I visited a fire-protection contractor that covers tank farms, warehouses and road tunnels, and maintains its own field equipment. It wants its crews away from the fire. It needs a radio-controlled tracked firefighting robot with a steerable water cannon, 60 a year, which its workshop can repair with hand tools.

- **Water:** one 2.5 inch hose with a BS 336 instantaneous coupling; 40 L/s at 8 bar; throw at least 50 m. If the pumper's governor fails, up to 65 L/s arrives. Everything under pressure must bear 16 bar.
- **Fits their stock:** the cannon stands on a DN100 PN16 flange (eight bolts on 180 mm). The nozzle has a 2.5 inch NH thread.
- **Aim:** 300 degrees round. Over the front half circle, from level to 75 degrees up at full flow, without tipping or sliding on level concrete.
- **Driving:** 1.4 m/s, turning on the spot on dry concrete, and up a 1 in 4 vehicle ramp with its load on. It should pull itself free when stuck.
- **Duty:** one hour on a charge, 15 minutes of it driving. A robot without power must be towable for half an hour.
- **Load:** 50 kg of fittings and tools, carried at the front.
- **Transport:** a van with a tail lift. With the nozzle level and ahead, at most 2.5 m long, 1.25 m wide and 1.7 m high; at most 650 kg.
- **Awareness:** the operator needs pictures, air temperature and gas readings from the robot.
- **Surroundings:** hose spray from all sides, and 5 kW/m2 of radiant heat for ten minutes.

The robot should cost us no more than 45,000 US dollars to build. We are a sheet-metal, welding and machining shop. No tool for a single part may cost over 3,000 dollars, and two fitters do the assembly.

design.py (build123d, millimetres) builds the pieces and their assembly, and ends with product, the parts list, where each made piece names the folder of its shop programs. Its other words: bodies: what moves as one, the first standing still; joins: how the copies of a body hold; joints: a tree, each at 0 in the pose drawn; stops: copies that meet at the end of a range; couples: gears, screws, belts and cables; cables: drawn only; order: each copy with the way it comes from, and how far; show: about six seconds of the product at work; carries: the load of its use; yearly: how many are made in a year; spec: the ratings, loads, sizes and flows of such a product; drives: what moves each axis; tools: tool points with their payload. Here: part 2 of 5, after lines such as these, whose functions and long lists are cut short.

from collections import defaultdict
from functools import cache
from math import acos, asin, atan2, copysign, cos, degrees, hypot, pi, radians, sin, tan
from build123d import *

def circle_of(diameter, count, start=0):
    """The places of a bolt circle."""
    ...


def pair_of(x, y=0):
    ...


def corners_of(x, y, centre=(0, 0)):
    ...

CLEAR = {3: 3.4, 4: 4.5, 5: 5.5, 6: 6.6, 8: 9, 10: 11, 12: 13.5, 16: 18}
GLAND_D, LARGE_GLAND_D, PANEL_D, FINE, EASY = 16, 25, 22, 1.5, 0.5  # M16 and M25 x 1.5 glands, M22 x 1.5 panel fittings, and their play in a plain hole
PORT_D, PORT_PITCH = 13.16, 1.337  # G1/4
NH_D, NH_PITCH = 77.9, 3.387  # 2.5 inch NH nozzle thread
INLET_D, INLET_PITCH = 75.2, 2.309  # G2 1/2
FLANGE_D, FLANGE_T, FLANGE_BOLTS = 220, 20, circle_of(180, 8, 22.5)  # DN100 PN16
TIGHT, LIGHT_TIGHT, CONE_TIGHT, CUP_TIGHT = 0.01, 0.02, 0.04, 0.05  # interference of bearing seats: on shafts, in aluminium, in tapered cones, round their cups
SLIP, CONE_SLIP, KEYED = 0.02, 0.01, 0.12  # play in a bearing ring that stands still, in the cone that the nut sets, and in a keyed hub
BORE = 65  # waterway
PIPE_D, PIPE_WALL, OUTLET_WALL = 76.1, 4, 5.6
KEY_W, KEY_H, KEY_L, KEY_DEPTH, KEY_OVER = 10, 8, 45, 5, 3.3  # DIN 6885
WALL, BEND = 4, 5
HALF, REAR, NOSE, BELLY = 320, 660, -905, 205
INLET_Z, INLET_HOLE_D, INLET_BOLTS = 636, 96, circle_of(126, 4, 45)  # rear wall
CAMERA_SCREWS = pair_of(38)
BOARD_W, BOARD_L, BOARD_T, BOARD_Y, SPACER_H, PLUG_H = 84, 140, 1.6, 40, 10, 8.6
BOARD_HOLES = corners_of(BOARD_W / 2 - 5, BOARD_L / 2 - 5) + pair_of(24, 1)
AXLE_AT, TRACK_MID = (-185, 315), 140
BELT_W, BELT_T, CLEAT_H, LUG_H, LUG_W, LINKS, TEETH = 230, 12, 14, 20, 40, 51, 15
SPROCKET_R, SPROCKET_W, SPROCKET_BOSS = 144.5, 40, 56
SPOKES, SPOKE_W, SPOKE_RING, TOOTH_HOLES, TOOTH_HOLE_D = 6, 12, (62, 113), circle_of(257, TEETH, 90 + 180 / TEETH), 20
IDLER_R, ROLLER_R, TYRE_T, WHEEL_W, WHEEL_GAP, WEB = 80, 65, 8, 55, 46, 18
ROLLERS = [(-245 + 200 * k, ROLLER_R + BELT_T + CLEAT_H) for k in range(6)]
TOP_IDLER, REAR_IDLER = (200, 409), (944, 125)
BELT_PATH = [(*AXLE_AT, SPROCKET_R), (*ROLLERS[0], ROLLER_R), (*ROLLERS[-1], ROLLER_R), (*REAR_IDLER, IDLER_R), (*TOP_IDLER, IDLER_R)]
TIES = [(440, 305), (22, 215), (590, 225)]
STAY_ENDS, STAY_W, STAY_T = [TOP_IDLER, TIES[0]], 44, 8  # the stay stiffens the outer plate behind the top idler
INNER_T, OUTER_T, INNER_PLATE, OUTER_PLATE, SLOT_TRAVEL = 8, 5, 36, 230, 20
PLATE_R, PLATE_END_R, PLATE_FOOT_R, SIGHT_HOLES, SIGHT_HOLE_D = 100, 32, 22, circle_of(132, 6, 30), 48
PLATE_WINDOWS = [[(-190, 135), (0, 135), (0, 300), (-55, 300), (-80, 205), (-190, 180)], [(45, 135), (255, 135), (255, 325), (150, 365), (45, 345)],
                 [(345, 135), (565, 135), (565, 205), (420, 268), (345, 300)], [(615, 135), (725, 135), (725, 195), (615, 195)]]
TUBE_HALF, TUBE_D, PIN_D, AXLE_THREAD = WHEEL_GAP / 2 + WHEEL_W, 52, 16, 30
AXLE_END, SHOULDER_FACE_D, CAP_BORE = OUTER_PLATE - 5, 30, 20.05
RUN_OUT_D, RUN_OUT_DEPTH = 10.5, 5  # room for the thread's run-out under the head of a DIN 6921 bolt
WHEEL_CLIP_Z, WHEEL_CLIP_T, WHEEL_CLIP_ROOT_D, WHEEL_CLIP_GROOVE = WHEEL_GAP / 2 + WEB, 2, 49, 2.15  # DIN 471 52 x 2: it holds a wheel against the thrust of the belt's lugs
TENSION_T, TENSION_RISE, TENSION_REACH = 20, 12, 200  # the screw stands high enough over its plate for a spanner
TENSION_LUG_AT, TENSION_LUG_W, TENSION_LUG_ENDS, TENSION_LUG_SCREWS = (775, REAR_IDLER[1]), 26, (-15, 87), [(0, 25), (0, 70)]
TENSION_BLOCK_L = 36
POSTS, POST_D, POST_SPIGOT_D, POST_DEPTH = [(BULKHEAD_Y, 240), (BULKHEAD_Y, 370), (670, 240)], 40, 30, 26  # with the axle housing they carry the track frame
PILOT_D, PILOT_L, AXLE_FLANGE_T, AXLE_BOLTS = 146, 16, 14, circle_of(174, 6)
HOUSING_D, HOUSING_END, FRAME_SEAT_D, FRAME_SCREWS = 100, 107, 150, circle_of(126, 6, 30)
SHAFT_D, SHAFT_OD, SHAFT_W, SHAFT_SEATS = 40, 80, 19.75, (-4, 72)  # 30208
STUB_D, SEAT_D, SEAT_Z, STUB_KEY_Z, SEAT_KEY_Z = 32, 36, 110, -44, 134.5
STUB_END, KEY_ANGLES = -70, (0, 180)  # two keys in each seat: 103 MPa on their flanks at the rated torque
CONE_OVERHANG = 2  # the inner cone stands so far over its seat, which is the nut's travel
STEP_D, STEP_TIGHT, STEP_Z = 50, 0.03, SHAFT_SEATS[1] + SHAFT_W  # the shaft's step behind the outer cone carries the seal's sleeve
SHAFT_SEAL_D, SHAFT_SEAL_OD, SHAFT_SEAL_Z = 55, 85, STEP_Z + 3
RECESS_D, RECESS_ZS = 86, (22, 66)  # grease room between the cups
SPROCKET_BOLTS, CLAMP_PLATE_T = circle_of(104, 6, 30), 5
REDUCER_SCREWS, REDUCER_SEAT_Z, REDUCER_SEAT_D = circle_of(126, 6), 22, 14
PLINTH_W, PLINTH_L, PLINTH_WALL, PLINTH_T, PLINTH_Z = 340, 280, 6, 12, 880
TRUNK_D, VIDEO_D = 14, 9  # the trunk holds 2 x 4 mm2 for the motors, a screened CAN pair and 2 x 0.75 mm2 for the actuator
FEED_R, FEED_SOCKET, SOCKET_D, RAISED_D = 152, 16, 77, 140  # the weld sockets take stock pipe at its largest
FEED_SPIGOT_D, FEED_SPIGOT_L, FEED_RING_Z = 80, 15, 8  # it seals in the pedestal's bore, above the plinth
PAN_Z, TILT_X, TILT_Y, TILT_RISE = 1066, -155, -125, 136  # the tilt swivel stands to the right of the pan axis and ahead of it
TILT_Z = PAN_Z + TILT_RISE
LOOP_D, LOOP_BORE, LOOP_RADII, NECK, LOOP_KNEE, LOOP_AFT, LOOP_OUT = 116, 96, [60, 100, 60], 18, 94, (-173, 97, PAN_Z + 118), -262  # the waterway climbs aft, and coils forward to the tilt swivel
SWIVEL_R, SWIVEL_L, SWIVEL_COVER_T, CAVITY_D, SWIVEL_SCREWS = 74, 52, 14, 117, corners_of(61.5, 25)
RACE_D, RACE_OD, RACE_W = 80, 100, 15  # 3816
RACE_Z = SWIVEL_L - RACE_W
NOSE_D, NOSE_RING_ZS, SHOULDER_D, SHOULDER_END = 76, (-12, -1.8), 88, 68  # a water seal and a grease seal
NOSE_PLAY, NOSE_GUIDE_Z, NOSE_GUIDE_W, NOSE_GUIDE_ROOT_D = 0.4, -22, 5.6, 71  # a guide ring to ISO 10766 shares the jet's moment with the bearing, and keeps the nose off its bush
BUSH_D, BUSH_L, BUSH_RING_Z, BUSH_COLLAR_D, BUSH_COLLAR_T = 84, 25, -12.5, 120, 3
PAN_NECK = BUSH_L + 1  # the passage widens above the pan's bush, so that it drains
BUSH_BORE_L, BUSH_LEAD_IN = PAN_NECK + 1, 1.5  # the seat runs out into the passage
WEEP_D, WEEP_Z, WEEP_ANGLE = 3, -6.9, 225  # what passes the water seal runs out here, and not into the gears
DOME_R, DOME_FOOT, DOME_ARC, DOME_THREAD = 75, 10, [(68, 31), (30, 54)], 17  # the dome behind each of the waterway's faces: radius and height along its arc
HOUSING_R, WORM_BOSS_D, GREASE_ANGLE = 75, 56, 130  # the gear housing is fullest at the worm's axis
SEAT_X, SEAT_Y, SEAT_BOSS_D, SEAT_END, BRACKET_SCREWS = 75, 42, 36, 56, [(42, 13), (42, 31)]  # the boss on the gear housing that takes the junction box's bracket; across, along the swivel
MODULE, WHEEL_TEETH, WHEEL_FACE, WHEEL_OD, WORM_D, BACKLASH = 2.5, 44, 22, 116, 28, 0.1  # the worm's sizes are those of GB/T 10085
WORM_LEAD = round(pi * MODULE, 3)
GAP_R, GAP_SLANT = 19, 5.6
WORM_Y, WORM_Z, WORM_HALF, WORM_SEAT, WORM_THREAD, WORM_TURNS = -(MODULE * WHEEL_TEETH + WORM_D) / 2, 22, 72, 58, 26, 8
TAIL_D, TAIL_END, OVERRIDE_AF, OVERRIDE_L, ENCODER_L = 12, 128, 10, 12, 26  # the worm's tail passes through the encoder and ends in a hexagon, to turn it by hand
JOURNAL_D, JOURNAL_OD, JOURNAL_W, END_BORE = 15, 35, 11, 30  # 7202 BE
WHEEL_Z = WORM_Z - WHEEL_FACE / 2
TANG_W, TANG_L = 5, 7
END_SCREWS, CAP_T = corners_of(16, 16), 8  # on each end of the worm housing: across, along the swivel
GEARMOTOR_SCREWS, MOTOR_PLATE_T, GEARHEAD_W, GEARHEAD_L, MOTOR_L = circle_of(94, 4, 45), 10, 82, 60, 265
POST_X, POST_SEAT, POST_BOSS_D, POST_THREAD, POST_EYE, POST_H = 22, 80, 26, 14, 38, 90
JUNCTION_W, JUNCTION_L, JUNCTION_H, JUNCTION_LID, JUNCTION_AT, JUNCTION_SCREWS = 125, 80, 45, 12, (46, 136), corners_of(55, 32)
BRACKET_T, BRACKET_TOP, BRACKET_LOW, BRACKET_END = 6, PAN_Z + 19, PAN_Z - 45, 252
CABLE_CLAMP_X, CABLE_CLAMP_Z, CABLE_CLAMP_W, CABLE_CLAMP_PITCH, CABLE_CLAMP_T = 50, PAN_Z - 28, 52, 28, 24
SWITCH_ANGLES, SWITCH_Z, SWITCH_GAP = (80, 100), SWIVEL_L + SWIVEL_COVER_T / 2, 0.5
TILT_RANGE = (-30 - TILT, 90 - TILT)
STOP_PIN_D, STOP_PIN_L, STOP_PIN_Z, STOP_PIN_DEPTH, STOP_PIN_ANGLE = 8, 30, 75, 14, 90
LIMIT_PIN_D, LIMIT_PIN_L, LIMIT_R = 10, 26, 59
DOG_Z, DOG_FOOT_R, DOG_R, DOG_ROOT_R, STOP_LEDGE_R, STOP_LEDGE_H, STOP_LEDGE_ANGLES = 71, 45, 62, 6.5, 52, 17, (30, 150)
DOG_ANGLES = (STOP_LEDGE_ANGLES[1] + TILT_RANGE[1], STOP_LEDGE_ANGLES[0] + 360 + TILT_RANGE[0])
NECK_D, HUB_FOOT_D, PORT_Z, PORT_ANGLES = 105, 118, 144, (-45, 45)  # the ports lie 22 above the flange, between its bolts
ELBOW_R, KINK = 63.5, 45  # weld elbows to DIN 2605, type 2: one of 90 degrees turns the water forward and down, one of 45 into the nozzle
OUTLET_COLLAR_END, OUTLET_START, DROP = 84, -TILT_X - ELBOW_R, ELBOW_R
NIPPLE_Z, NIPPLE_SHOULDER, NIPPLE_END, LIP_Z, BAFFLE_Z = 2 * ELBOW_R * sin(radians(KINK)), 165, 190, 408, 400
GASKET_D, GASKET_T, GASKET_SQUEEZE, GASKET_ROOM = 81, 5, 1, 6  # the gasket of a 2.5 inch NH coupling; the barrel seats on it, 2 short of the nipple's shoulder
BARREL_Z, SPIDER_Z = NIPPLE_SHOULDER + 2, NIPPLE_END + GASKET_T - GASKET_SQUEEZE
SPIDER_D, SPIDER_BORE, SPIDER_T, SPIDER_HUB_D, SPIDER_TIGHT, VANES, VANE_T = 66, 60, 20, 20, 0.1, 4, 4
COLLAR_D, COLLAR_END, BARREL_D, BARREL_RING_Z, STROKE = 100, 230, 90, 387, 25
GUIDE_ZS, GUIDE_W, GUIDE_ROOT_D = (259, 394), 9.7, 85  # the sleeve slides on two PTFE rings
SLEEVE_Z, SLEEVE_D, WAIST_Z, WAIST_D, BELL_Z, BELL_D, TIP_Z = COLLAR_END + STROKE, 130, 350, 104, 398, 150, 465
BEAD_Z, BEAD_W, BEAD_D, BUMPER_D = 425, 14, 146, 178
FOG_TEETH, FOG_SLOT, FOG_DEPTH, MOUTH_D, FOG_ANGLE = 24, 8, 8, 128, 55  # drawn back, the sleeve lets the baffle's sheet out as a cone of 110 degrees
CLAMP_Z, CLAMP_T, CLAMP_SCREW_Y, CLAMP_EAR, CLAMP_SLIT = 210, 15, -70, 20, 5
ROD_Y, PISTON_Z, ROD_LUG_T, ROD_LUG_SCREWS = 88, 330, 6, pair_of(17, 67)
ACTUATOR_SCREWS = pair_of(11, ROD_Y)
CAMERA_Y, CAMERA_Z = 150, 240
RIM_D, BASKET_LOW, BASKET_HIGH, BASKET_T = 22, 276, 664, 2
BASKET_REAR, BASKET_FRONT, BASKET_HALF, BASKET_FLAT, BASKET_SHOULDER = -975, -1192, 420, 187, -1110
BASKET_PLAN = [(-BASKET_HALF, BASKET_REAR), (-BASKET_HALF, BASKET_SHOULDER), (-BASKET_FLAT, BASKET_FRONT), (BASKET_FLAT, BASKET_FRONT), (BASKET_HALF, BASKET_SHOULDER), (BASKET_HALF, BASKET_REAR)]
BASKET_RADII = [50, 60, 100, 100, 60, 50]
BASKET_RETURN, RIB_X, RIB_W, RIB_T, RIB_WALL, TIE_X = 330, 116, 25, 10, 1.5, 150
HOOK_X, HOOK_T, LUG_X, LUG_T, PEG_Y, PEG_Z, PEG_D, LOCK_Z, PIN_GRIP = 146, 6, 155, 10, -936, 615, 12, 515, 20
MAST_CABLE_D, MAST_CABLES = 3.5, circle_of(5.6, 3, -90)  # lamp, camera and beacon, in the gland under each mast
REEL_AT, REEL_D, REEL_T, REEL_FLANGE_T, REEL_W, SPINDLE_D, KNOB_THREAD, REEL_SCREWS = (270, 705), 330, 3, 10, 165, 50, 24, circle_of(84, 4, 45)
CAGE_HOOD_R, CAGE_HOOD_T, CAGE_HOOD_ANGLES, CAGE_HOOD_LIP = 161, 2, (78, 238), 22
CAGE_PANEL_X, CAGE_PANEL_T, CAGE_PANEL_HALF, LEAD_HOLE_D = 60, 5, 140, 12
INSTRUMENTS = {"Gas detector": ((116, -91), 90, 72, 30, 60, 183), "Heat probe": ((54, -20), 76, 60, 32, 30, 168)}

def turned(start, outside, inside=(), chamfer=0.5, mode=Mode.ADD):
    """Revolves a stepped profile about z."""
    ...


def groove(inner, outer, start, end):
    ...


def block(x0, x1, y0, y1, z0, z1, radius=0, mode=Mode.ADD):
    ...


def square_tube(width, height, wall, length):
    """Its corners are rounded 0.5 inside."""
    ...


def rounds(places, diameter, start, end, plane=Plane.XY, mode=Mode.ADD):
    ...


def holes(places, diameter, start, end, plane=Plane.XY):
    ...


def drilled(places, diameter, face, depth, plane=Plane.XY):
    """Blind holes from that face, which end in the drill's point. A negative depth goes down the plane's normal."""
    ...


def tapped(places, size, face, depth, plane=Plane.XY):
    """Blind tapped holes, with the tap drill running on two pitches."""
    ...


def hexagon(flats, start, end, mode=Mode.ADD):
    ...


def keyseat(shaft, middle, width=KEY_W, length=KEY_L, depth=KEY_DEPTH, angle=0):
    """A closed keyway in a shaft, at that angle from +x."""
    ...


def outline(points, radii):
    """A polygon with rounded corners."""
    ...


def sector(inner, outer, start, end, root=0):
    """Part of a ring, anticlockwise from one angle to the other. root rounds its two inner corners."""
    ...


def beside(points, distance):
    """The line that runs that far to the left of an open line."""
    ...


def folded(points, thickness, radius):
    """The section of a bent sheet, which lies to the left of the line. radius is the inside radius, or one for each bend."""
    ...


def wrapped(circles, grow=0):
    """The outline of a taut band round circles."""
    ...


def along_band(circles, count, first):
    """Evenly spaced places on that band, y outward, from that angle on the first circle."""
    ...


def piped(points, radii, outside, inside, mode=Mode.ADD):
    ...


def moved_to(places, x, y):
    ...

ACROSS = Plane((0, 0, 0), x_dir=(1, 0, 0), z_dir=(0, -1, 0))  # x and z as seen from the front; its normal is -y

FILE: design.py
@cache
def make_cage_hood():  # open below and in front, so that air reaches the probes
    with BuildPart() as part:
        inner = CAGE_HOOD_R - CAGE_HOOD_T
        with BuildSketch():
            add(sector(inner, CAGE_HOOD_R, *CAGE_HOOD_ANGLES))
            for angle, end in zip(CAGE_HOOD_ANGLES, (Align.MAX, Align.MIN)):
                with Locations(Rot(0, 0, angle) * Pos(inner, 0)):
                    Rectangle(CAGE_HOOD_T, CAGE_HOOD_LIP, align=(Align.MIN, end))
        extrude(amount=REEL_W - REEL_T)
    return part.part


def instrument_screws(name):
    place, width, height, *probe = INSTRUMENTS[name]
    return corners_of(width / 2 - 8, height / 2 - 8)


@cache
def make_cage_panel():
    with BuildPart() as part:
        block(-REEL_W, -REEL_T, -CAGE_PANEL_HALF, CAGE_PANEL_HALF, 0, CAGE_PANEL_T)
        for name, ((out, up), *sizes) in INSTRUMENTS.items():
            holes(moved_to(instrument_screws(name), -out, up), 5, 0, CAGE_PANEL_T)
            holes([(-out, up)], LEAD_HOLE_D, 0, CAGE_PANEL_T)
    return part.part


# ================================================================ basket
BASKET_WALL_LINE = [(-BASKET_RETURN, BASKET_REAR), *BASKET_PLAN, (BASKET_RETURN, BASKET_REAR)]
BASKET_RIM_LINE = [(x, y, 0) for x, y in [(-0.25, BASKET_REAR), *BASKET_PLAN, (0.25, BASKET_REAR)]]
BASKET_H = BASKET_HIGH - BASKET_LOW - RIM_D


@cache
def make_basket_wall():
    with BuildPart() as part:
        extrude(folded(beside(BASKET_WALL_LINE, -BASKET_T / 2), BASKET_T, [r - BASKET_T / 2 for r in BASKET_RADII]), BASKET_H)
    return part.part


@cache
def make_basket_back():
    with BuildPart() as part:
        block(-BASKET_RETURN, BASKET_RETURN, 0, BASKET_H, -BASKET_T / 2, BASKET_T / 2)
    return part.part


@cache
def make_basket_floor():
    with BuildPart() as part:
        inset = BASKET_T / 2  # its edge touches wall and back, to which it is welded
        extrude(outline(beside(BASKET_WALL_LINE, inset)[1:-1], [r - inset for r in BASKET_RADII]), BASKET_T)
        holes([(x, -1065) for x in range(-300, 301, 100)], 16, 0, BASKET_T)
    return part.part


@cache
def make_basket_rim():
    with BuildPart() as part:
        piped(BASKET_RIM_LINE, BASKET_RADII, RIM_D, RIM_D - 4)
    return part.part


def rib(length):
    with BuildPart() as part:
        square_tube(RIB_W, RIB_T, RIB_WALL, length)
    return part.part


@cache
def make_basket_rib():
    return rib(BASKET_H)


@cache
def make_basket_tie():
    return rib(BASKET_REAR - BASKET_FRONT - RIM_D)


@cache
def make_basket_hook():
    with BuildPart() as part:
        back, front, slot = BASKET_REAR + BASKET_T / 2, PEG_Y + 22, PEG_D / 2 + 0.4
        foot = BASKET_LOW + RIM_D / 2 + 6
        heel = NOSE - 0.1  # it lands on the hull's nose with the pin holes in line
        points = [(back, foot), (back + 14, foot), (heel, LOCK_Z - 28), (heel, LOCK_Z + 5), (front, LOCK_Z + 25), (front, PEG_Z - 40), (PEG_Y - slot, PEG_Z - 24), (PEG_Y - slot, PEG_Z + PEG_D / 2), (PEG_Y + slot, PEG_Z + PEG_D / 2),
                  (PEG_Y + slot, PEG_Z - 5), (front, PEG_Z - 5), (front, PEG_Z + 32), (back, PEG_Z + 32)]
        extrude(outline(points, [0, 4, 10, 6, 6, 5, 4, 6, 6, 2, 3, 14, 0]), HOOK_T)
        holes([(PEG_Y, LOCK_Z)], PEG_D + 0.4, 0, HOOK_T)
    return part.part


# ================================================================ track drive
@cache
def make_axle_housing():
    with BuildPart() as part:
        turned(-PILOT_L, [(PILOT_D, 0), (198, AXLE_FLANGE_T), (FRAME_SEAT_D, INNER_PLATE), (HOUSING_D, HOUSING_END)],
               [(90, 5 - PILOT_L), (SHAFT_OD - CUP_TIGHT, SHAFT_SEATS[0] + SHAFT_W), (70, SHAFT_SEATS[1]), (SHAFT_OD - CUP_TIGHT, SHAFT_SEAL_Z), (SHAFT_SEAL_OD - CUP_TIGHT, HOUSING_END)])
        groove(SHAFT_D, RECESS_D, *RECESS_ZS)
        groove(141, PILOT_D + 1, -12, -8)  # O-ring 141 x 3
        holes(AXLE_BOLTS, CLEAR[12], 0, AXLE_FLANGE_T)
        holes(REDUCER_SCREWS, CLEAR[8], -PILOT_L, INNER_PLATE)
        holes(REDUCER_SCREWS, REDUCER_SEAT_D, REDUCER_SEAT_Z, INNER_PLATE)
        tapped(FRAME_SCREWS, 10, INNER_PLATE, -20)
    return part.part


@cache
def make_drive_shaft():
    with BuildPart() as part:
        inner, outer = SHAFT_SEATS
        seat, shoulder = inner + CONE_OVERHANG, TRACK_MID + SPROCKET_W / 2 - 1
        turned(STUB_END, [(STUB_D - 0.04, -17), (SHAFT_D, seat - 1), (SHAFT_D - CONE_SLIP, inner + SHAFT_W), (SHAFT_D - 1, outer), (SHAFT_D + CONE_TIGHT, STEP_Z),
                     (STEP_D + STEP_TIGHT, SEAT_Z - 3), (STEP_D + STEP_TIGHT, STEP_D - 2, SEAT_Z), (SEAT_D - KEYED, shoulder), (20, shoulder + 33)])
        groove(37.7, SHAFT_D + 1, seat - 3, seat)  # relief of the M40 x 1.5 thread
        groove(SHAFT_D - 0.6, SHAFT_D + 1, STEP_Z - 2, STEP_Z)  # run-out for the grinding wheel
        groove(16.4, 21, shoulder, shoulder + 5)
        for end in (Plane.XY.offset(STUB_END), Plane((0, 0, shoulder + 33), z_dir=(0, 0, -1))):
            with Locations(end):  # centres
                Cone(2.5, 0, 4.33, align=(Align.CENTER, Align.CENTER, Align.MIN), mode=Mode.SUBTRACT)
        for angle in KEY_ANGLES:
            keyseat(STUB_D, STUB_KEY_Z, angle=angle)
            keyseat(SEAT_D, SEAT_KEY_Z, angle=angle)
    return part.part


SLEEVE_LAND_END, SEAL_SLEEVE_END = SEAT_Z - 3, SEAT_Z - 0.5


@cache
def make_seal_sleeve():  # the shaft seal's track: hardened stainless, plunge ground without lead, with a cone that leads the lips on
    with BuildPart() as part:
        turned(STEP_Z, [(SHAFT_SEAL_D, SLEEVE_LAND_END), (SHAFT_SEAL_D, SHAFT_SEAL_D - 2, SEAL_SLEEVE_END)], [(STEP_D, SEAL_SLEEVE_END)], 0.4)
    return part.part


@cache
def make_sprocket_hub():
    with BuildPart() as part:
        end = TRACK_MID + SPROCKET_W / 2
        turned(SEAT_Z, [(128, end - SPROCKET_W), (SPROCKET_BOSS - 0.1, end)], [(SEAT_D, end)])
        block(-SEAT_D / 2 - KEY_OVER, SEAT_D / 2 + KEY_OVER, -KEY_W / 2, KEY_W / 2, SEAT_Z, end, mode=Mode.SUBTRACT)
        holes(SPROCKET_BOLTS, 10, SEAT_Z, end - SPROCKET_W)
    return part.part


SPROCKET_POCKET = [(-17, SPROCKET_R + 4), (-8.5, SPROCKET_R - LUG_H - 2), (8.5, SPROCKET_R - LUG_H - 2), (17, SPROCKET_R + 4)]


def sprocket_window():
    """The opening between two spokes, round +x."""
    with BuildSketch(mode=Mode.PRIVATE) as window:
        Circle(SPOKE_RING[1])
        Circle(SPOKE_RING[0], mode=Mode.SUBTRACT)
        apex, flank = SPOKE_W / 2 / sin(pi / SPOKES), tan(pi / SPOKES) * SPROCKET_R
        Polygon((apex, 0), (apex + SPROCKET_R, -flank), (apex + SPROCKET_R, flank), align=None, mode=Mode.INTERSECT)
        fillet(window.vertices().filter_by(lambda v: abs(v.Y) > 1), 10)
    return window.sketch


@cache
def make_sprocket():  # the wheels' pairs guide the belt, so it needs no flanges
    with BuildPart() as part:
        with BuildSketch():
            Circle(SPROCKET_R)
            with PolarLocations(0, TEETH):
                add(outline(SPROCKET_POCKET, [0, 6.5, 6.5, 0]), mode=Mode.SUBTRACT)
            with PolarLocations(0, SPOKES):
                add(sprocket_window(), mode=Mode.SUBTRACT)
        extrude(amount=SPROCKET_W / 2, both=True)
        holes([(0, 0)], SPROCKET_BOSS, -SPROCKET_W, SPROCKET_W)
        holes(SPROCKET_BOLTS, CLEAR[10], -SPROCKET_W, SPROCKET_W)
        holes(TOOTH_HOLES, TOOTH_HOLE_D, -SPROCKET_W, SPROCKET_W)
    return part.part


@cache
def make_sprocket_plate():
    with BuildPart() as part:
        rounds([(0, 0)], 134, 0, CLAMP_PLATE_T)
        holes([(0, 0)], 20.5, 0, CLAMP_PLATE_T)
        holes(SPROCKET_BOLTS, CLEAR[10], 0, CLAMP_PLATE_T)
    return part.part


# ================================================================ track frame
@cache
def make_frame_post():  # its spigot is welded into the tub's side
    with BuildPart() as part:
        turned(-WALL, [(POST_SPIGOT_D, 0), (POST_D, INNER_PLATE)])
        tapped([(0, 0)], 12, INNER_PLATE, -POST_DEPTH)
    return part.part


def frame_plate(thickness):
    slot_end = (REAR_IDLER[0] + SLOT_TRAVEL, REAR_IDLER[1])
    extrude(wrapped([(*AXLE_AT, PLATE_R), (*ROLLERS[0], PLATE_FOOT_R), (*ROLLERS[-1], PLATE_FOOT_R), (*slot_end, PLATE_END_R), (*TOP_IDLER, PLATE_END_R)]), thickness)
    holes([*ROLLERS, TOP_IDLER, *TIES], PIN_D + 0.3, 0, thickness)
    holes(moved_to(TENSION_LUG_SCREWS, *TENSION_LUG_AT), CLEAR[8], 0, thickness)
    with BuildSketch() as openings:
        with Locations(REAR_IDLER):
            SlotCenterToCenter(2 * SLOT_TRAVEL, PIN_D + 0.3)
        for window in PLATE_WINDOWS:
            add(outline(window, 14))
    extrude(openings.sketch, thickness, (0, 0, 1), mode=Mode.SUBTRACT)


@cache
def make_inner_plate():
    with BuildPart() as part:
        frame_plate(INNER_T)
        holes([AXLE_AT], HOUSING_D + 0.4, 0, INNER_T)
        holes(moved_to(FRAME_SCREWS, *AXLE_AT), CLEAR[10], 0, INNER_T)
        holes(POSTS, CLEAR[12], 0, INNER_T)
    return part.part


@cache
def make_outer_plate():
    with BuildPart() as part:
        frame_plate(OUTER_T)
        holes([AXLE_AT, *moved_to(SIGHT_HOLES, *AXLE_AT)], SIGHT_HOLE_D, 0, OUTER_T)
    return part.part


@cache
def make_frame_stay():
    with BuildPart() as part:
        extrude(wrapped([(*end, STAY_W / 2) for end in STAY_ENDS]), STAY_T)
        holes(STAY_ENDS, CLEAR[10], 0, STAY_T)
    return part.part


def axle_ends(end):
    tapped([(0, 0)], 10, INNER_PLATE + 0.5, AXLE_THREAD)
    drilled([(0, 0)], RUN_OUT_D, INNER_PLATE + 0.5, RUN_OUT_DEPTH)
    tapped([(0, 0)], 10, end, -AXLE_THREAD)


@cache
def make_wheel_axle():
    with BuildPart() as part:
        near, far = TRACK_MID - TUBE_HALF, TRACK_MID + TUBE_HALF
        turned(INNER_PLATE + 0.5, [(PIN_D, INNER_PLATE + INNER_T), (SHOULDER_FACE_D, INNER_PLATE + INNER_T + 6), (25, near), (20 - SLIP, near + 13), (19.5, far - 13), (20 - SLIP, AXLE_END)], chamfer=0.4)
        axle_ends(AXLE_END)
    return part.part

@cache
def make_frame_tie():
    with BuildPart() as part:
        turned(INNER_PLATE + 0.5, [(PIN_D, INNER_PLATE + INNER_T), (22, OUTER_PLATE), (PIN_D, OUTER_PLATE + OUTER_T - 0.5)], chamfer=0.4)
        axle_ends(OUTER_PLATE + OUTER_T - 0.5)
        drilled([(0, 0)], RUN_OUT_D, OUTER_PLATE + OUTER_T - 0.5, -RUN_OUT_DEPTH)
    return part.part


@cache
def make_axle_spacer():  # a cap: the bolt clamps it between the axle's end and the outer plate, and its rim stays 0.2 off the bearing
    with BuildPart() as part:
        rim, end = TRACK_MID + TUBE_HALF + 0.2, OUTER_PLATE + OUTER_T - 0.5
        turned(rim, [(26, rim + 3), (SHOULDER_FACE_D, OUTER_PLATE), (PIN_D, end)], chamfer=0.3)
        holes([(0, 0)], CAP_BORE, rim, AXLE_END)
        holes([(0, 0)], CLEAR[10], rim, end)
    return part.part


@cache
def make_hub_tube():
    with BuildPart() as part:
        collar, seat, free, tight = WHEEL_GAP / 2, WHEEL_CLIP_Z - 1, TUBE_D - 0.1, TUBE_D + 0.09
        turned(-TUBE_HALF, [(free, -WHEEL_CLIP_Z), (free, tight, -seat), (tight, -collar), (56, collar), (tight, seat), (tight, free, WHEEL_CLIP_Z), (free, TUBE_HALF)],
               [(42 - LIGHT_TIGHT, 12 - TUBE_HALF), (36, TUBE_HALF - 12), (42 - LIGHT_TIGHT, TUBE_HALF)])
        for start in (WHEEL_CLIP_Z, -WHEEL_CLIP_Z - WHEEL_CLIP_GROOVE):
            groove(WHEEL_CLIP_ROOT_D, TUBE_D + 1, start, start + WHEEL_CLIP_GROOVE)
    return part.part


def wheel(radius):
    rim = 2 * (radius - TYRE_T)
    turned(0, [(rim, WHEEL_W)], [(TUBE_D, WEB), (rim - 12, WHEEL_W)])


@cache
def make_idler():
    with BuildPart() as part:
        wheel(IDLER_R)
        holes(circle_of(98, 6), 24, 0, WEB)
    return part.part


@cache
def make_road_wheel():
    with BuildPart() as part:
        wheel(ROLLER_R)
    return part.part


def tyre(radius):
    """It tapers toward its outer edge, which evens the belt's wear."""
    with BuildPart() as part:
        turned(0, [(2 * radius, WHEEL_W - 22), (2 * radius, 2 * radius - 4, WHEEL_W)], [(2 * (radius - TYRE_T) + 0.1, WHEEL_W)], 0)
    return part.part


@cache
def make_idler_tyre():
    return tyre(IDLER_R)


@cache
def make_road_tyre():
    return tyre(ROLLER_R)


@cache
def make_tension_lug():
    with BuildPart() as part:
        block(-TENSION_LUG_W / 2, TENSION_LUG_W / 2, *TENSION_LUG_ENDS, 0, TENSION_T, 3)
        holes([(0, TENSION_RISE)], 10, -TENSION_LUG_W / 2, TENSION_LUG_W / 2, Plane.YZ)
        holes(TENSION_LUG_SCREWS, 8, 0, TENSION_T)
    return part.part


@cache
def make_tension_block():
    with BuildPart() as part:
        block(-TENSION_BLOCK_L / 2, TENSION_BLOCK_L / 2, -16, 16, 0, TENSION_T, 3)
        holes([(0, 0)], CLEAR[10], 0, TENSION_T)
    return part.part


@cache
def make_track_belt():
    """Stock rubber track, 230 x 63 x 51."""
    cord = BELT_T / 2
    pitches = along_band([(y, z, r + cord) for y, z, r in BELT_PATH], LINKS, 90 + 360 / TEETH)
    with BuildPart() as part:
        with BuildSketch():
            add(wrapped(BELT_PATH, BELT_T))
            with Locations(*pitches):
                Polygon((17, 0), (12, cord + CLEAT_H + 1), (-12, cord + CLEAT_H + 1), (-17, 0), align=None)
            add(wrapped(BELT_PATH, BELT_T + CLEAT_H), mode=Mode.INTERSECT)
            add(wrapped(BELT_PATH), mode=Mode.SUBTRACT)
        extrude(amount=BELT_W / 2, both=True)
        with BuildSketch():
            with Locations(*pitches):
                Polygon((-14, -cord + 2), (-6, -cord - LUG_H), (6, -cord - LUG_H), (14, -cord + 2), align=None)
        extrude(amount=LUG_W / 2, both=True)
    return part.part


# ================================================================ feed pipe
FEED_FLANGE_Z = PLINTH_Z - PLINTH_T - FLANGE_T
INLET_L, INLET_LAND_D, INLET_LAND_L, INLET_THREAD_L, TIE_COLLAR_T, WASHER_T = 40, 88, 22, 26, 14, 4
FEED_LINE = [(0, 0, FEED_FLANGE_Z + FEED_SOCKET), (0, 0, INLET_Z), (0, REAR - INLET_L + FEED_SOCKET, INLET_Z)]


@cache
def make_feed_pipe():
    with BuildPart() as part:
        piped(FEED_LINE, [FEED_R], PIPE_D, PIPE_D - 2 * PIPE_WALL)
    return part.part


@cache
def make_feed_flange():  # bolt circle of DN100 PN16
    with BuildPart() as part:
        top = FLANGE_T + PLINTH_T
        end = top + FEED_SPIGOT_L
        turned(0, [(206, FLANGE_T), (RAISED_D, top - 1.5), (FEED_SPIGOT_D - 0.1, end)], [(SOCKET_D, FEED_SOCKET), (BORE, end)])
        groove(75.2, FEED_SPIGOT_D + 1, top + FEED_RING_Z - 2, top + FEED_RING_Z + 2)  # O-ring 75 x 3
        holes(FLANGE_BOLTS, 16, 0, FLANGE_T)
    return part.part


@cache
def make_inlet():  # G2 1/2 outside
    with BuildPart() as part:
        end = INLET_LAND_L + 4 + INLET_THREAD_L
        turned(-INLET_L, [(INLET_LAND_D, INLET_LAND_L - 4), (INLET_LAND_D, INLET_LAND_D - 3, INLET_LAND_L), (INLET_D, end)], [(SOCKET_D, FEED_SOCKET - INLET_L), (BORE - 3, end)])
        groove(71.5, INLET_D + 1, INLET_LAND_L, INLET_LAND_L + 4)
    return part.part


@cache
def make_tie_collar():
    """It steadies the inlet and keeps the weather out. Its wide holes let it settle 2.7 to any side, wherever the pipe ends."""
    with BuildPart() as part:
        turned(0, [(154, TIE_COLLAR_T)], [(INLET_LAND_D + 0.3, TIE_COLLAR_T)])
        groove(INLET_LAND_D, INLET_LAND_D + 5, TIE_COLLAR_T / 2 - 2, TIE_COLLAR_T / 2 + 2)  # O-ring 87 x 3
        holes(INLET_BOLTS, CLEAR[12], 0, TIE_COLLAR_T)
    return part.part


# ================================================================ swivels
COLUMN_END = PAN_Z - PLINTH_Z
WHEEL_KEY = dict(width=6, length=22, depth=3.5)
WHEEL_KEY_Z, WHEEL_KEY_ANGLES, WHEEL_KEY_R = (WHEEL_Z + RACE_Z) / 2, (0, 180), RACE_D / 2 + 2.8
END_PILOT = WORM_HALF - WORM_SEAT - JOURNAL_W  # the shims that set the worm's end float are left out


def radial_plane(angle):
    """Its normal points outward from z at that angle from +x."""
    return Plane.YZ.rotated((0, 0, angle))


def spigot(tail, flags, bores=()):
    """The inner member of a swivel: guided and sealed nose, circlip groove, wheel and bearing seat, and dimples for the end switches."""
    turned(1 - BUSH_L, [(NOSE_D - NOSE_PLAY, 4), (RACE_D - KEYED, RACE_Z), (RACE_D - KEYED, RACE_D + TIGHT, RACE_Z + 1.5), (RACE_D + TIGHT, SWIVEL_L), (SHOULDER_D, SHOULDER_END), *tail], bores or [(BORE, tail[-1][-1])])
    for z in NOSE_RING_ZS:
        groove(71.4, NOSE_D + 1, z - 1.8, z + 1.8)  # O-ring 71 x 2.65, squeezed 13%
    groove(NOSE_GUIDE_ROOT_D, NOSE_D + 1, NOSE_GUIDE_Z - 0.1, NOSE_GUIDE_Z + NOSE_GUIDE_W + 0.1)
    groove(76.5, RACE_D + 1, WHEEL_Z - 2.65, WHEEL_Z)  # DIN 471
    for angle in WHEEL_KEY_ANGLES:
        keyseat(RACE_D, WHEEL_KEY_Z, angle=angle, **WHEEL_KEY)
    for angle in flags:
        drilled([(0, SWITCH_Z)], 8, SHOULDER_D / 2, -2, radial_plane(angle))


@cache
def make_pedestal():
    with BuildPart() as part:
        foot = COLUMN_END - FLANGE_T
        bores = [(BORE, COLUMN_END - FEED_SPIGOT_L - 2), (FEED_SPIGOT_D, COLUMN_END - 3), (FEED_SPIGOT_D, FEED_SPIGOT_D + 2.2, COLUMN_END)]
        spigot([(NECK_D, foot - 8), (NECK_D, HUB_FOOT_D, foot - 4), (HUB_FOOT_D, foot), (100, COLUMN_END)], [-90], bores)
        drilled([(0, STOP_PIN_Z)], STOP_PIN_D - LIGHT_TIGHT, NECK_D / 2, -STOP_PIN_DEPTH - 1, radial_plane(STOP_PIN_ANGLE))
        for angle in PORT_ANGLES:
            holes([(0, PORT_Z)], PORT_D, 0, NECK_D, radial_plane(angle))
    return part.part


@cache
def make_pedestal_flange():  # DN100 PN16
    with BuildPart() as part:
        rounds([(0, 0)], FLANGE_D, 0, FLANGE_T)
        holes([(0, 0)], 100.4, 0, FLANGE_T)
        holes(FLANGE_BOLTS, CLEAR[16], 0, FLANGE_T)
        holes([(0, RAISED_D / 2 - 2)], 4, 0, FLANGE_T)  # a weep at the feed's seal comes out here
    return part.part


def beside_dog():
    return sector(DOG_FOOT_R, DOG_R + 6, DOG_ANGLES[1] - 360, DOG_ANGLES[0], DOG_ROOT_R)


@cache
def make_outlet_spigot():  # each dimple comes to the nearer switch at its end of the travel, and passes neither on the way
    with BuildPart() as part:
        spigot([(SHOULDER_D, DOG_Z), (2 * DOG_R, OUTLET_COLLAR_END), (PIPE_D, OUTLET_START)], [switch + end for switch, end in zip(SWITCH_ANGLES, TILT_RANGE)])
        extrude(Pos(0, 0, DOG_Z) * beside_dog(), OUTLET_COLLAR_END - DOG_Z, (0, 0, 1), mode=Mode.SUBTRACT)
    return part.part


@cache
def make_seal_bush():  # the swivel's seals run in it, and its collar centres the waterway on the gear housing
    with BuildPart() as part:
        relief = NOSE_D + 1.6
        turned(-BUSH_L, [(BUSH_D - 0.06, 0), (BUSH_COLLAR_D - 0.05, BUSH_COLLAR_T)],
               [(NOSE_D, WEEP_Z - 3), (NOSE_D, relief, WEEP_Z - 1.6), (relief, WEEP_Z + 1.6), (relief, NOSE_D, WEEP_Z + 3), (NOSE_D, BUSH_COLLAR_T - 2.5), (NOSE_D, NOSE_D + 1.8, BUSH_COLLAR_T)])
        groove(80, BUSH_D + 1, BUSH_RING_Z - 1.7, BUSH_RING_Z + 1.7)  # O-ring 80 x 2.5
        groove(BUSH_D - 2, BUSH_D + 1, WEEP_Z - 2, WEEP_Z + 2)
        holes([(0, WEEP_Z)], WEEP_D, 0, BUSH_D, radial_plane(WEEP_ANGLE))
    return part.part


PAN_FACE = Plane((0, 0, PAN_Z), x_dir=(0, 1, 0), z_dir=(0, 0, -1))
TILT_FACE = Plane((TILT_X, TILT_Y, TILT_Z), x_dir=(0, 1, 0), z_dir=(1, 0, 0))
LOOP_CORNERS = [(0, 0, PAN_Z + LOOP_KNEE), LOOP_AFT, (LOOP_OUT, TILT_Y, TILT_Z)]


def loop_line(beyond):
    """The waterway's centre line, from that far beyond the pan's face to the tilt's neck."""
    return [PAN_FACE.offset(beyond).origin, *LOOP_CORNERS, TILT_FACE.offset(-NECK).origin]


def waterway_body():
    """The casting's outside: the coil, and a dome at each end. The foundry's fillets are left out"""
    arc = [(DOME_R, -DOME_FOOT), *[(r, -height) for r, height in DOME_ARC]]
    with BuildPart(mode=Mode.PRIVATE) as dome:
        with BuildSketch(Plane.XZ):
            with BuildLine():
                ThreePointArc(*arc)
                Polyline(arc[-1], (0, arc[-1][1]), (0, 0), (DOME_R, 0), arc[0])
            make_face()
        revolve(axis=Axis.Z)
    with BuildPart(mode=Mode.PRIVATE) as body:
        piped(loop_line(-NECK), LOOP_RADII, LOOP_D, 0)
        with Locations(PAN_FACE, TILT_FACE):
            add(dome.part)
    return body.part


@cache
def make_waterway():
    with BuildPart() as part:
        add(waterway_body())
        piped(loop_line(-PAN_NECK), LOOP_RADII, LOOP_BORE, 0, Mode.SUBTRACT)
        for face in (PAN_FACE, TILT_FACE):
            tapped(SWIVEL_SCREWS, 8, 0, -DOME_THREAD, face)
        with BuildPart(mode=Mode.PRIVATE) as cuts:
            turned(-BUSH_BORE_L, [(BUSH_D, -BUSH_LEAD_IN), (BUSH_D, BUSH_D + 1.7, 0)], chamfer=0)
            rounds([(0, WEEP_Z)], WEEP_D, 0, DOME_R + 1, radial_plane(WEEP_ANGLE))
        with Locations(PAN_FACE, TILT_FACE):
            add(cuts.part, mode=Mode.SUBTRACT)
    return part.part


def worm_end(side):
    """The face at one end of the worm's bore, its normal outward and its x across the housing."""
    return Plane((side * WORM_HALF, WORM_Y, WORM_Z), x_dir=(0, 1, 0), z_dir=(side, 0, 0))


def housing_body(stock=0):
    """The casting's outside, with stock on its faces: a drum that tapers both ways from the worm's axis, and round bosses for the worm, the bracket and the post."""
    with BuildPart(mode=Mode.PRIVATE) as body:
        with BuildSketch(Plane.XZ):
            with BuildLine():
                below, above = WORM_Z, SWIVEL_L - WORM_Z
                taper = lambda height: HOUSING_R - (HOUSING_R - SWIVEL_R) * (height + stock) / height
                Polyline((0, -stock), (taper(below), -stock), (HOUSING_R, WORM_Z), (taper(above), SWIVEL_L + stock), (0, SWIVEL_L + stock), close=True)
            make_face()
        revolve(axis=Axis.Z)
        rounds([(WORM_Y, WORM_Z)], WORM_BOSS_D, -WORM_HALF - stock, WORM_HALF + stock, Plane.YZ)
        rounds([(SEAT_Y, WORM_Z)], SEAT_BOSS_D, 30, SEAT_X + stock, Plane.YZ)
        rounds([(POST_X, WORM_Z)], POST_BOSS_D, -POST_SEAT - stock, 0, ACROSS)
        split(bisect_by=Plane.XY.offset(-stock))
    return body.part


@cache
def make_gear_housing():
    with BuildPart() as part:
        add(housing_body())
        turned(0, [(BUSH_COLLAR_D, BUSH_COLLAR_T), (CAVITY_D, RACE_Z - 3), (95, RACE_Z), (RACE_OD - LIGHT_TIGHT, SWIVEL_L)], chamfer=0, mode=Mode.SUBTRACT)
        holes(SWIVEL_SCREWS, CLEAR[8], 0, SWIVEL_L)
        holes([(0, 0)], JOURNAL_OD, 0, -2 * WORM_HALF, worm_end(1))
        for side in (-1, 1):
            tapped(END_SCREWS, 5, 0, -13, worm_end(side))
        tapped([(POST_X, WORM_Z)], 8, -POST_SEAT, POST_THREAD + 2, ACROSS)
        holes([(0, WORM_Z)], 6, 0, HOUSING_R, radial_plane(GREASE_ANGLE))
        tapped(BRACKET_SCREWS, 6, SEAT_X, -11.5, radial_plane(0))
    return part.part


COVER_END = SWIVEL_L + SWIVEL_COVER_T


def cover_holes():
    holes(SWIVEL_SCREWS, CLEAR[8], SWIVEL_L, COVER_END)
    for angle in SWITCH_ANGLES:
        holes([(0, SWITCH_Z)], 8, 0, SWIVEL_R, radial_plane(angle))


@cache
def make_bearing_cover():
    with BuildPart() as part:
        turned(SWIVEL_L, [(2 * SWIVEL_R, COVER_END)], [(SHOULDER_D + 3, COVER_END)])
        cover_holes()
        holes(circle_of(2 * LIMIT_R, 1, STOP_PIN_ANGLE + 180), LIMIT_PIN_D - LIGHT_TIGHT, SWIVEL_L, COVER_END)
    return part.part


def beside_ledge():
    return sector(STOP_LEDGE_R - 8, SWIVEL_R + 8, STOP_LEDGE_ANGLES[1], STOP_LEDGE_ANGLES[0] + 360)


@cache
def make_tilt_cover():
    with BuildPart() as part:
        turned(SWIVEL_L, [(2 * SWIVEL_R, COVER_END + STOP_LEDGE_H)], [(SHOULDER_D + 3, COVER_END), (2 * STOP_LEDGE_R, COVER_END + STOP_LEDGE_H)])
        extrude(Pos(0, 0, COVER_END) * beside_ledge(), STOP_LEDGE_H, (0, 0, 1), mode=Mode.SUBTRACT)
        cover_holes()
    return part.part


@cache
def make_box_bracket():
    with BuildPart() as part:
        (x, y), left, tab = JUNCTION_AT, CABLE_CLAMP_X + CABLE_CLAMP_W / 2, CABLE_CLAMP_X - CABLE_CLAMP_W / 2
        (x0, y0), _, _, (x1, y1) = corners_of(JUNCTION_W / 2 + 3.5, JUNCTION_L / 2 + 3, JUNCTION_AT)
        section = folded([(BRACKET_END, BRACKET_LOW), (BRACKET_END, BRACKET_TOP), (SEAT_X, BRACKET_TOP), (SEAT_X, BRACKET_LOW)], BRACKET_T, 1.5 * BRACKET_T)
        extrude(Plane.YZ.offset(x0) * section, x1 - x0, (1, 0, 0))
        plan = outline([(x0, SEAT_X), (SEAT_END, SEAT_X), (SEAT_END, y0), (x1, y0), (x1, y1), (left, y1 + 40), (left, BRACKET_END), (tab, BRACKET_END), (tab, y1 + 40), (x0, y1)], [0, 0, 1.5, 6, 6, 10, 0, 0, 10, 6])
        extrude(plan, BRACKET_TOP, (0, 0, 1), mode=Mode.INTERSECT)
        holes(moved_to(JUNCTION_SCREWS, x, y), CLEAR[5], BRACKET_TOP - BRACKET_T, BRACKET_TOP)
        holes([(across, PAN_Z - along) for across, along in BRACKET_SCREWS], CLEAR[6], -SEAT_X - BRACKET_T, -SEAT_X, ACROSS)
        holes([(CABLE_CLAMP_X, CABLE_CLAMP_Z)], CLEAR[6], -BRACKET_END, BRACKET_T - BRACKET_END, ACROSS)
    return part.part


@cache
def make_worm_wheel():
    pressure, pitch = radians(20), MODULE * WHEEL_TEETH / 2
    base, root, tip = pitch * cos(pressure), pitch - 1.25 * MODULE, pitch + MODULE + 0.5
    involute = lambda r: tan(acos(base / r)) - acos(base / r)
    half = lambda r: (pi / WHEEL_TEETH + 2 * BACKLASH / pitch) / 2 - involute(pitch) + involute(r)
    at = lambda r, angle: (r * sin(angle), pitch + GAP_R - r * cos(angle))
    with BuildPart(mode=Mode.PRIVATE) as gap:
        with BuildSketch():
            with BuildLine():
                for side in (-1, 1):
                    ThreePointArc(*[at(r, side * half(r)) for r in (root, pitch, tip)])
                for r in (root, tip):
                    Line(at(r, -half(r)), at(r, half(r)))
            make_face()
        revolve(axis=Axis.X)
    with BuildPart() as part:
        turned(WHEEL_Z, [(WHEEL_OD, WHEEL_Z + WHEEL_FACE), (SHOULDER_D, RACE_Z)], [(RACE_D, RACE_Z)], 0)
        with Locations((0, 0, WORM_Z)):
            Torus(-WORM_Y, WORM_D / 2 - MODULE, mode=Mode.SUBTRACT)
        with Locations(*[Rot(0, 0, 360 * (k + 0.5) / WHEEL_TEETH) * Pos(0, -pitch - GAP_R, WORM_Z) * Rot(0, GAP_SLANT, 0) for k in range(WHEEL_TEETH)]):
            add(gap.part, mode=Mode.SUBTRACT)
        block(-WHEEL_KEY_R, WHEEL_KEY_R, -WHEEL_KEY["width"] / 2, WHEEL_KEY["width"] / 2, WHEEL_Z - 1, RACE_Z, mode=Mode.SUBTRACT)
    return part.part


WORM_ROOT, WORM_TIP, WORM_END = WORM_D - 2.5 * MODULE, WORM_D + 2 * MODULE, WORM_HALF - 2
WORM_GAP = WORM_LEAD / 2 + BACKLASH / 2 - 2.5 * MODULE * tan(radians(20))  # the groove's width at its root


def worm_blank(journal):
    turned(-TAIL_END, [(TAIL_D - SLIP, -WORM_END), (journal, -WORM_SEAT), (20, -WORM_THREAD), (WORM_TIP, WORM_THREAD), (20, WORM_SEAT), (journal, WORM_END)], chamfer=0.4)


@cache
def make_worm():  # single start, right hand
    first = -WORM_TURNS / 2 * WORM_LEAD
    with BuildPart(mode=Mode.PRIVATE) as turn:
        flare = (WORM_TIP - WORM_ROOT + 1) / 2 * tan(radians(20))
        with BuildSketch(Plane.XZ):
            Polygon((WORM_ROOT / 2, -WORM_GAP / 2), (WORM_TIP / 2 + 0.5, -WORM_GAP / 2 - flare), (WORM_TIP / 2 + 0.5, WORM_GAP / 2 + flare), (WORM_ROOT / 2, WORM_GAP / 2), align=None)
        sweep(path=Edge.make_helix(WORM_LEAD, WORM_LEAD, WORM_D / 2), is_frenet=True)
    with BuildPart() as part:
        worm_blank(JOURNAL_D + TIGHT)
        for k in range(WORM_TURNS):
            with Locations((0, 0, first + k * WORM_LEAD)):
                add(turn.part, mode=Mode.SUBTRACT)
        block(-TANG_W / 2 - 0.05, TANG_W / 2 + 0.05, -JOURNAL_D, JOURNAL_D, WORM_END - TANG_L, WORM_END, mode=Mode.SUBTRACT)
        with BuildSketch(Plane.XY.offset(-TAIL_END)):
            Circle(TAIL_D)
            RegularPolygon(OVERRIDE_AF / 2, 6, major_radius=False, mode=Mode.SUBTRACT)
        extrude(amount=OVERRIDE_L, mode=Mode.SUBTRACT)
    return part.part


def end_plate(x, y, thickness):
    """Its pilot takes the worm's thrust from the bearing's outer ring."""
    block(-x, x, -y, y, 0, thickness, 5)
    rounds([(0, 0)], JOURNAL_OD - 0.05, -END_PILOT, 0)
    holes([(0, 0)], END_BORE, -END_PILOT, thickness)
    holes(END_SCREWS, CLEAR[5], 0, thickness)


@cache
def make_worm_cap():
    with BuildPart() as part:
        end_plate(22, 22, CAP_T)
    return part.part


@cache
def make_motor_plate():
    with BuildPart() as part:
        end_plate(GEARHEAD_W / 2, GEARHEAD_W / 2, MOTOR_PLATE_T)
        holes(END_SCREWS, 10, MOTOR_PLATE_T - 5.5, MOTOR_PLATE_T)
        holes(GEARMOTOR_SCREWS, 5, 0, MOTOR_PLATE_T)
    return part.part


@cache
def make_cable_post():
    with BuildPart() as part:
        turned(-POST_THREAD, [(8, 0), (18, POST_H - 36), (18, 28, POST_H - 28), (28, POST_H)], chamfer=0.8)
        groove(6.2, 9, -2, 0)
        holes([(0, POST_EYE)], 10, -10, 10, Plane.YZ)
    return part.part


# ================================================================ outlet and nozzle
@cache
def make_elbow(angle):
    """It begins along z and turns toward x."""
    with BuildPart() as part:
        with BuildSketch():
            Circle(PIPE_D / 2)
            Circle(PIPE_D / 2 - OUTLET_WALL, mode=Mode.SUBTRACT)
        revolve(axis=Axis((ELBOW_R, 0, 0), (0, 1, 0)), revolution_arc=angle)
    return part.part


@cache
def make_nozzle_nipple():  # it swells from the pipe to the barrel; 2.5 inch NH
    with BuildPart() as part:
        turned(NIPPLE_Z, [(PIPE_D, NIPPLE_Z + 6), (PIPE_D, COLLAR_D, NIPPLE_SHOULDER - 20), (COLLAR_D, NIPPLE_SHOULDER), (NH_D, NIPPLE_END)], [(BORE - 1, NIPPLE_END)])
        groove(72.5, NH_D + 1, NIPPLE_SHOULDER, NIPPLE_SHOULDER + 6)
    return part.part


@cache
def make_nozzle_gasket():  # the nipple's face and the barrel's seat pinch it from 67 to 73.5 across
    with BuildPart() as part:
        turned(0, [(GASKET_D, GASKET_T)], [(BORE, GASKET_T)], 0)
    return part.part


@cache
def make_barrel():  # 2.5 inch NH
    with BuildPart() as part:
        turned(BARREL_Z, [(COLLAR_D, COLLAR_END), (BARREL_D - 0.5, LIP_Z)],
               [(NH_D, SPIDER_Z), (SPIDER_D, SPIDER_Z + SPIDER_T), (SPIDER_BORE, SPIDER_Z + SPIDER_T + 6), (SPIDER_BORE, BORE, SPIDER_Z + SPIDER_T + 26), (BORE, LIP_Z)])
        groove(NH_D - 1, GASKET_D + 1, SPIDER_Z - GASKET_ROOM, SPIDER_Z)
        groove(86, BARREL_D + 1, BARREL_RING_Z - 1.7, BARREL_RING_Z + 1.7)  # O-ring 86 x 2.5
        for z in GUIDE_ZS:
            groove(GUIDE_ROOT_D, BARREL_D + 1, z - 0.1, z + GUIDE_W + 0.1)
    return part.part


def vane_passage():
    """The opening between two vanes, in the first quarter."""
    with BuildSketch(mode=Mode.PRIVATE) as passage:
        Circle(SPIDER_BORE / 2)
        Circle(SPIDER_HUB_D / 2, mode=Mode.SUBTRACT)
        with Locations((VANE_T / 2, VANE_T / 2)):
            Rectangle(SPIDER_D, SPIDER_D, align=Align.MIN, mode=Mode.INTERSECT)
        fillet(passage.vertices(), 3.5)
    return passage.sketch


@cache
def make_straightener():  # it is pressed against a shoulder, which takes the baffle's pull
    with BuildPart() as part:
        turned(SPIDER_Z, [(SPIDER_D + SPIDER_TIGHT, SPIDER_Z + SPIDER_T)], [(12, SPIDER_Z + SPIDER_T)])
        with BuildSketch(Plane.XY.offset(SPIDER_Z)):
            with PolarLocations(0, VANES):
                add(vane_passage())
        extrude(amount=SPIDER_T, mode=Mode.SUBTRACT)
    return part.part


@cache
def make_baffle_stem():
    with BuildPart() as part:
        shoulder = SPIDER_Z + SPIDER_T
        turned(SPIDER_Z + 1, [(12, shoulder), (16, BAFFLE_Z), (12, BAFFLE_Z + 21)], chamfer=0.8)
        groove(9.4, 13, shoulder - 3, shoulder)
        groove(9.4, 13, BAFFLE_Z, BAFFLE_Z + 3)
    return part.part


@cache
def make_baffle():  # the gap to the barrel's lip passes 40 L/s at 0.8 MPa
    with BuildPart() as part:
        turned(BAFFLE_Z, [(20, 72, BAFFLE_Z + 18), (72, BAFFLE_Z + 22)], [(12, BAFFLE_Z + 22)])
        drilled(pair_of(20), 5, BAFFLE_Z + 22, -5)  # for a pin spanner
    return part.part


@cache
def make_spray_sleeve():
    with BuildPart() as part:
        bore, teeth = BARREL_D + 0.15, TIP_Z - FOG_DEPTH
        throat = round(teeth - (MOUTH_D - bore) / 2 / tan(radians(FOG_ANGLE)), 1)
        turned(SLEEVE_Z, [(WAIST_D, SLEEVE_D, SLEEVE_Z + 30), (SLEEVE_D, WAIST_Z), (WAIST_D, BELL_Z), (BELL_D, TIP_Z)], [(bore + 2, bore, SLEEVE_Z + 3), (bore, throat), (bore, MOUTH_D, teeth), (MOUTH_D, TIP_Z)])
        groove(SLEEVE_D - 4, SLEEVE_D + 1, WAIST_Z - 22, WAIST_Z - 16)
        groove(BEAD_D, BELL_D + 1, BEAD_Z, BEAD_Z + BEAD_W)
        with BuildSketch(Plane.XY.offset(TIP_Z)):
            with PolarLocations(BELL_D / 2 - 5, FOG_TEETH):
                Rectangle(20, FOG_SLOT)
        extrude(amount=-FOG_DEPTH, mode=Mode.SUBTRACT)
        tapped(ROD_LUG_SCREWS, 5, BELL_Z, 12)
    return part.part


@cache
def make_bumper():
    with BuildPart() as part:
        start, end = BEAD_Z - 10, TIP_Z
        turned(start, [(BUMPER_D, end)], [(BELL_D, BEAD_Z), (BEAD_D, BEAD_Z + BEAD_W), (BELL_D, end)], 0)
        fillet([e for e in part.edges().filter_by(GeomType.CIRCLE) if e.radius > BUMPER_D / 2 - 1], 11)
    return part.part


def clamp_plate():
    with BuildSketch() as plan:
        Circle(COLLAR_D / 2 + 13)
        with Locations((0, 15)):
            RectangleRounded(2 * CLAMP_EAR, 186, 4)
        fillet([v for v in plan.vertices() if abs(hypot(v.X, v.Y) - COLLAR_D / 2 - 13) < 0.01 and abs(v.Y) > 1], 6.5)
        Circle(COLLAR_D / 2 + 0.02, mode=Mode.SUBTRACT)
    return plan.sketch


@cache
def make_nozzle_clamp():
    with BuildPart() as part:
        extrude(clamp_plate(), CLAMP_T)
        block(-CLAMP_SLIT / 2, CLAMP_SLIT / 2, CLAMP_SCREW_Y - 10, 0, 0, CLAMP_T, mode=Mode.SUBTRACT)
        holes(ACTUATOR_SCREWS, CLEAR[5], 0, CLAMP_T)
        holes([(CLAMP_SCREW_Y, CLAMP_T / 2)], CLEAR[6], 0, CLAMP_EAR, Plane.YZ)
        holes([(CLAMP_SCREW_Y, CLAMP_T / 2)], 6, -CLAMP_EAR, 0, Plane.YZ)
    return part.part


@cache
def make_camera_bracket():
    with BuildPart() as part:
        section = folded([(ROD_Y - 14, CLAMP_Z - WALL), (CAMERA_Y, CLAMP_Z - WALL), (CAMERA_Y, CAMERA_Z + 22)], WALL, BEND)
        extrude(Plane.YZ * section, 47, both=True)
        holes(ACTUATOR_SCREWS, CLEAR[5], CLAMP_Z - WALL, CLAMP_Z)
        holes(moved_to(CAMERA_SCREWS, 0, CAMERA_Z), 4, -CAMERA_Y, WALL - CAMERA_Y, ACROSS)
    return part.part

@cache
def make_sleeve_lug():
    with BuildPart() as part:
        extrude(wrapped([(0, ROD_Y, 12), *[(x, y, 9) for x, y in ROD_LUG_SCREWS]]), ROD_LUG_T)
        holes([(0, ROD_Y)], 8.4, 0, ROD_LUG_T)
        holes(ROD_LUG_SCREWS, CLEAR[5], 0, ROD_LUG_T)
    return part.part


@cache
def make_controller_board():
    with BuildPart() as part:
        block(-BOARD_W / 2, BOARD_W / 2, -BOARD_L / 2, BOARD_L / 2, 0, BOARD_T)
        holes(BOARD_HOLES, 3.2, 0, BOARD_T)
    return part.part


# ================================================================ bought: fasteners, bearings and seals
SOCKET_HEAD = {3: 5.5, 4: 7, 5: 8.5, 6: 10, 8: 13, 10: 16, 12: 18}
HEX_HEAD = {10: (16, 6.4), 16: (24, 10)}
BUTTON_HEAD = {4: (7.6, 2.2), 6: (10.5, 3.3), 8: (14, 4.4)}


def shank(size, length):
    turned(-length, [(size - 1.2, size, 0.6 - length), (size, 0)], chamfer=0)


@cache
def make_cap_screw(size, length):
    with BuildPart() as part:
        shank(size, length)
        turned(0, [(SOCKET_HEAD[size], 0.9 * size), (SOCKET_HEAD[size], SOCKET_HEAD[size] - 0.2 * size, size)], chamfer=0)
        hexagon(0.8 * size, 0.45 * size, size, Mode.SUBTRACT)
    return part.part


@cache
def make_button_screw(size, length):
    head, height = BUTTON_HEAD[size]
    with BuildPart() as part:
        shank(size, length)
        turned(0, [(head, 0.15 * height), (head, 0.9 * head, 0.4 * height), (0.9 * head, 0.55 * head, height)], chamfer=0)
        hexagon(0.6 * size, 0.35 * height, height, Mode.SUBTRACT)
    return part.part


@cache
def make_set_screw(size, length):
    with BuildPart() as part:
        shank(size, length)
        hexagon(size / 2, -size / 2, 0, Mode.SUBTRACT)
    return part.part


@cache
def make_hex_bolt(size, length):
    flats, height = HEX_HEAD[size]
    with BuildPart() as part:
        shank(size, length)
        hexagon(flats, 0, height)
    return part.part


@cache
def make_flange_bolt(size, length):
    with BuildPart() as part:
        shank(size, length)
        turned(0, [(22, 1.5), (22, 17, 3)], chamfer=0)
        hexagon(15, 3, 9.5)
    return part.part


@cache
def make_nut(size, flats, height, collar=0):
    with BuildPart() as part:
        hexagon(flats, 0, height)
        if collar:
            turned(height, [(0.94 * flats, 0.8 * flats, height + collar)], chamfer=0)
        holes([(0, 0)], size, 0, height + collar)
    return part.part


@cache
def make_ring(bore, outside, width, chamfer=0.3):
    """A bearing ring, seal or other plain ring."""
    with BuildPart() as part:
        turned(0, [(outside, width)], [(bore, width)], chamfer)
    return part.part


@cache
def make_o_ring(bore, cord):
    with BuildPart() as part:
        Torus((bore + cord) / 2, cord / 2)
    return part.part


@cache
def make_circlip(root, outside, width):
    with BuildPart() as part:
        turned(0, [(outside, width)], [(root, width)], 0)
        block(-outside, 0, -4, 4, 0, width, mode=Mode.SUBTRACT)
    return part.part


@cache
def make_key(width, height, length):
    with BuildPart() as part:
        with BuildSketch(Plane.YZ):
            SlotOverall(length, width, rotation=90)
        extrude(amount=height)
    return part.part


@cache
def make_shaft_nut():
    with BuildPart() as part:
        turned(0, [(58, 9)], [(SHAFT_D, 9)])
        with PolarLocations(29, 4):
            Box(6, 7, 20, mode=Mode.SUBTRACT)
    return part.part


@cache
def make_pin(diameter, length):
    with BuildPart() as part:
        turned(0, [(diameter, length)], chamfer=min(diameter / 10, length / 15))
    return part.part


@cache
def make_locking_pin():
    with BuildPart() as part:
        turned(-PIN_GRIP - 9, [(PEG_D, 0), (20, 14), (32, 24), (10, 29)])
        with Locations(*[(x, y, -PIN_GRIP - 0.7) for x, y in pair_of(PEG_D / 2 - 1.4)]):
            Sphere(2)  # the balls sink while the button is pressed
    return part.part


@cache
def make_eye_bolt(length):  # the ring swivels under the head of its screw
    with BuildPart() as part:
        shank(12, length)
        turned(0, [(30, 4), (30, 18, 10), (16, 15)], chamfer=0)
        with Locations(Pos(0, 0, 27) * Rot(90, 0, 0)):
            Torus(21, 6)
        hexagon(8, 9, 16, Mode.SUBTRACT)
    return part.part


@cache
def make_gland(three_holes=False):
    with BuildPart() as part:
        turned(-8, [(GLAND_D, 0), (15.2, 5.5), (21, 19), (21, 15.2, 25)], chamfer=0)
        hexagon(19, 0, 3.5)
        holes(MAST_CABLES if three_holes else [(0, 0)], MAST_CABLE_D if three_holes else 10, -8, 25)
    return part.part


@cache
def make_large_gland():
    with BuildPart() as part:
        turned(-8, [(LARGE_GLAND_D, 0), (24, 8), (30, 25), (30, 22, 33)], chamfer=0)
        hexagon(29, 0, 5)
        holes([(0, 0)], TRUNK_D + 1, -8, 33)
    return part.part
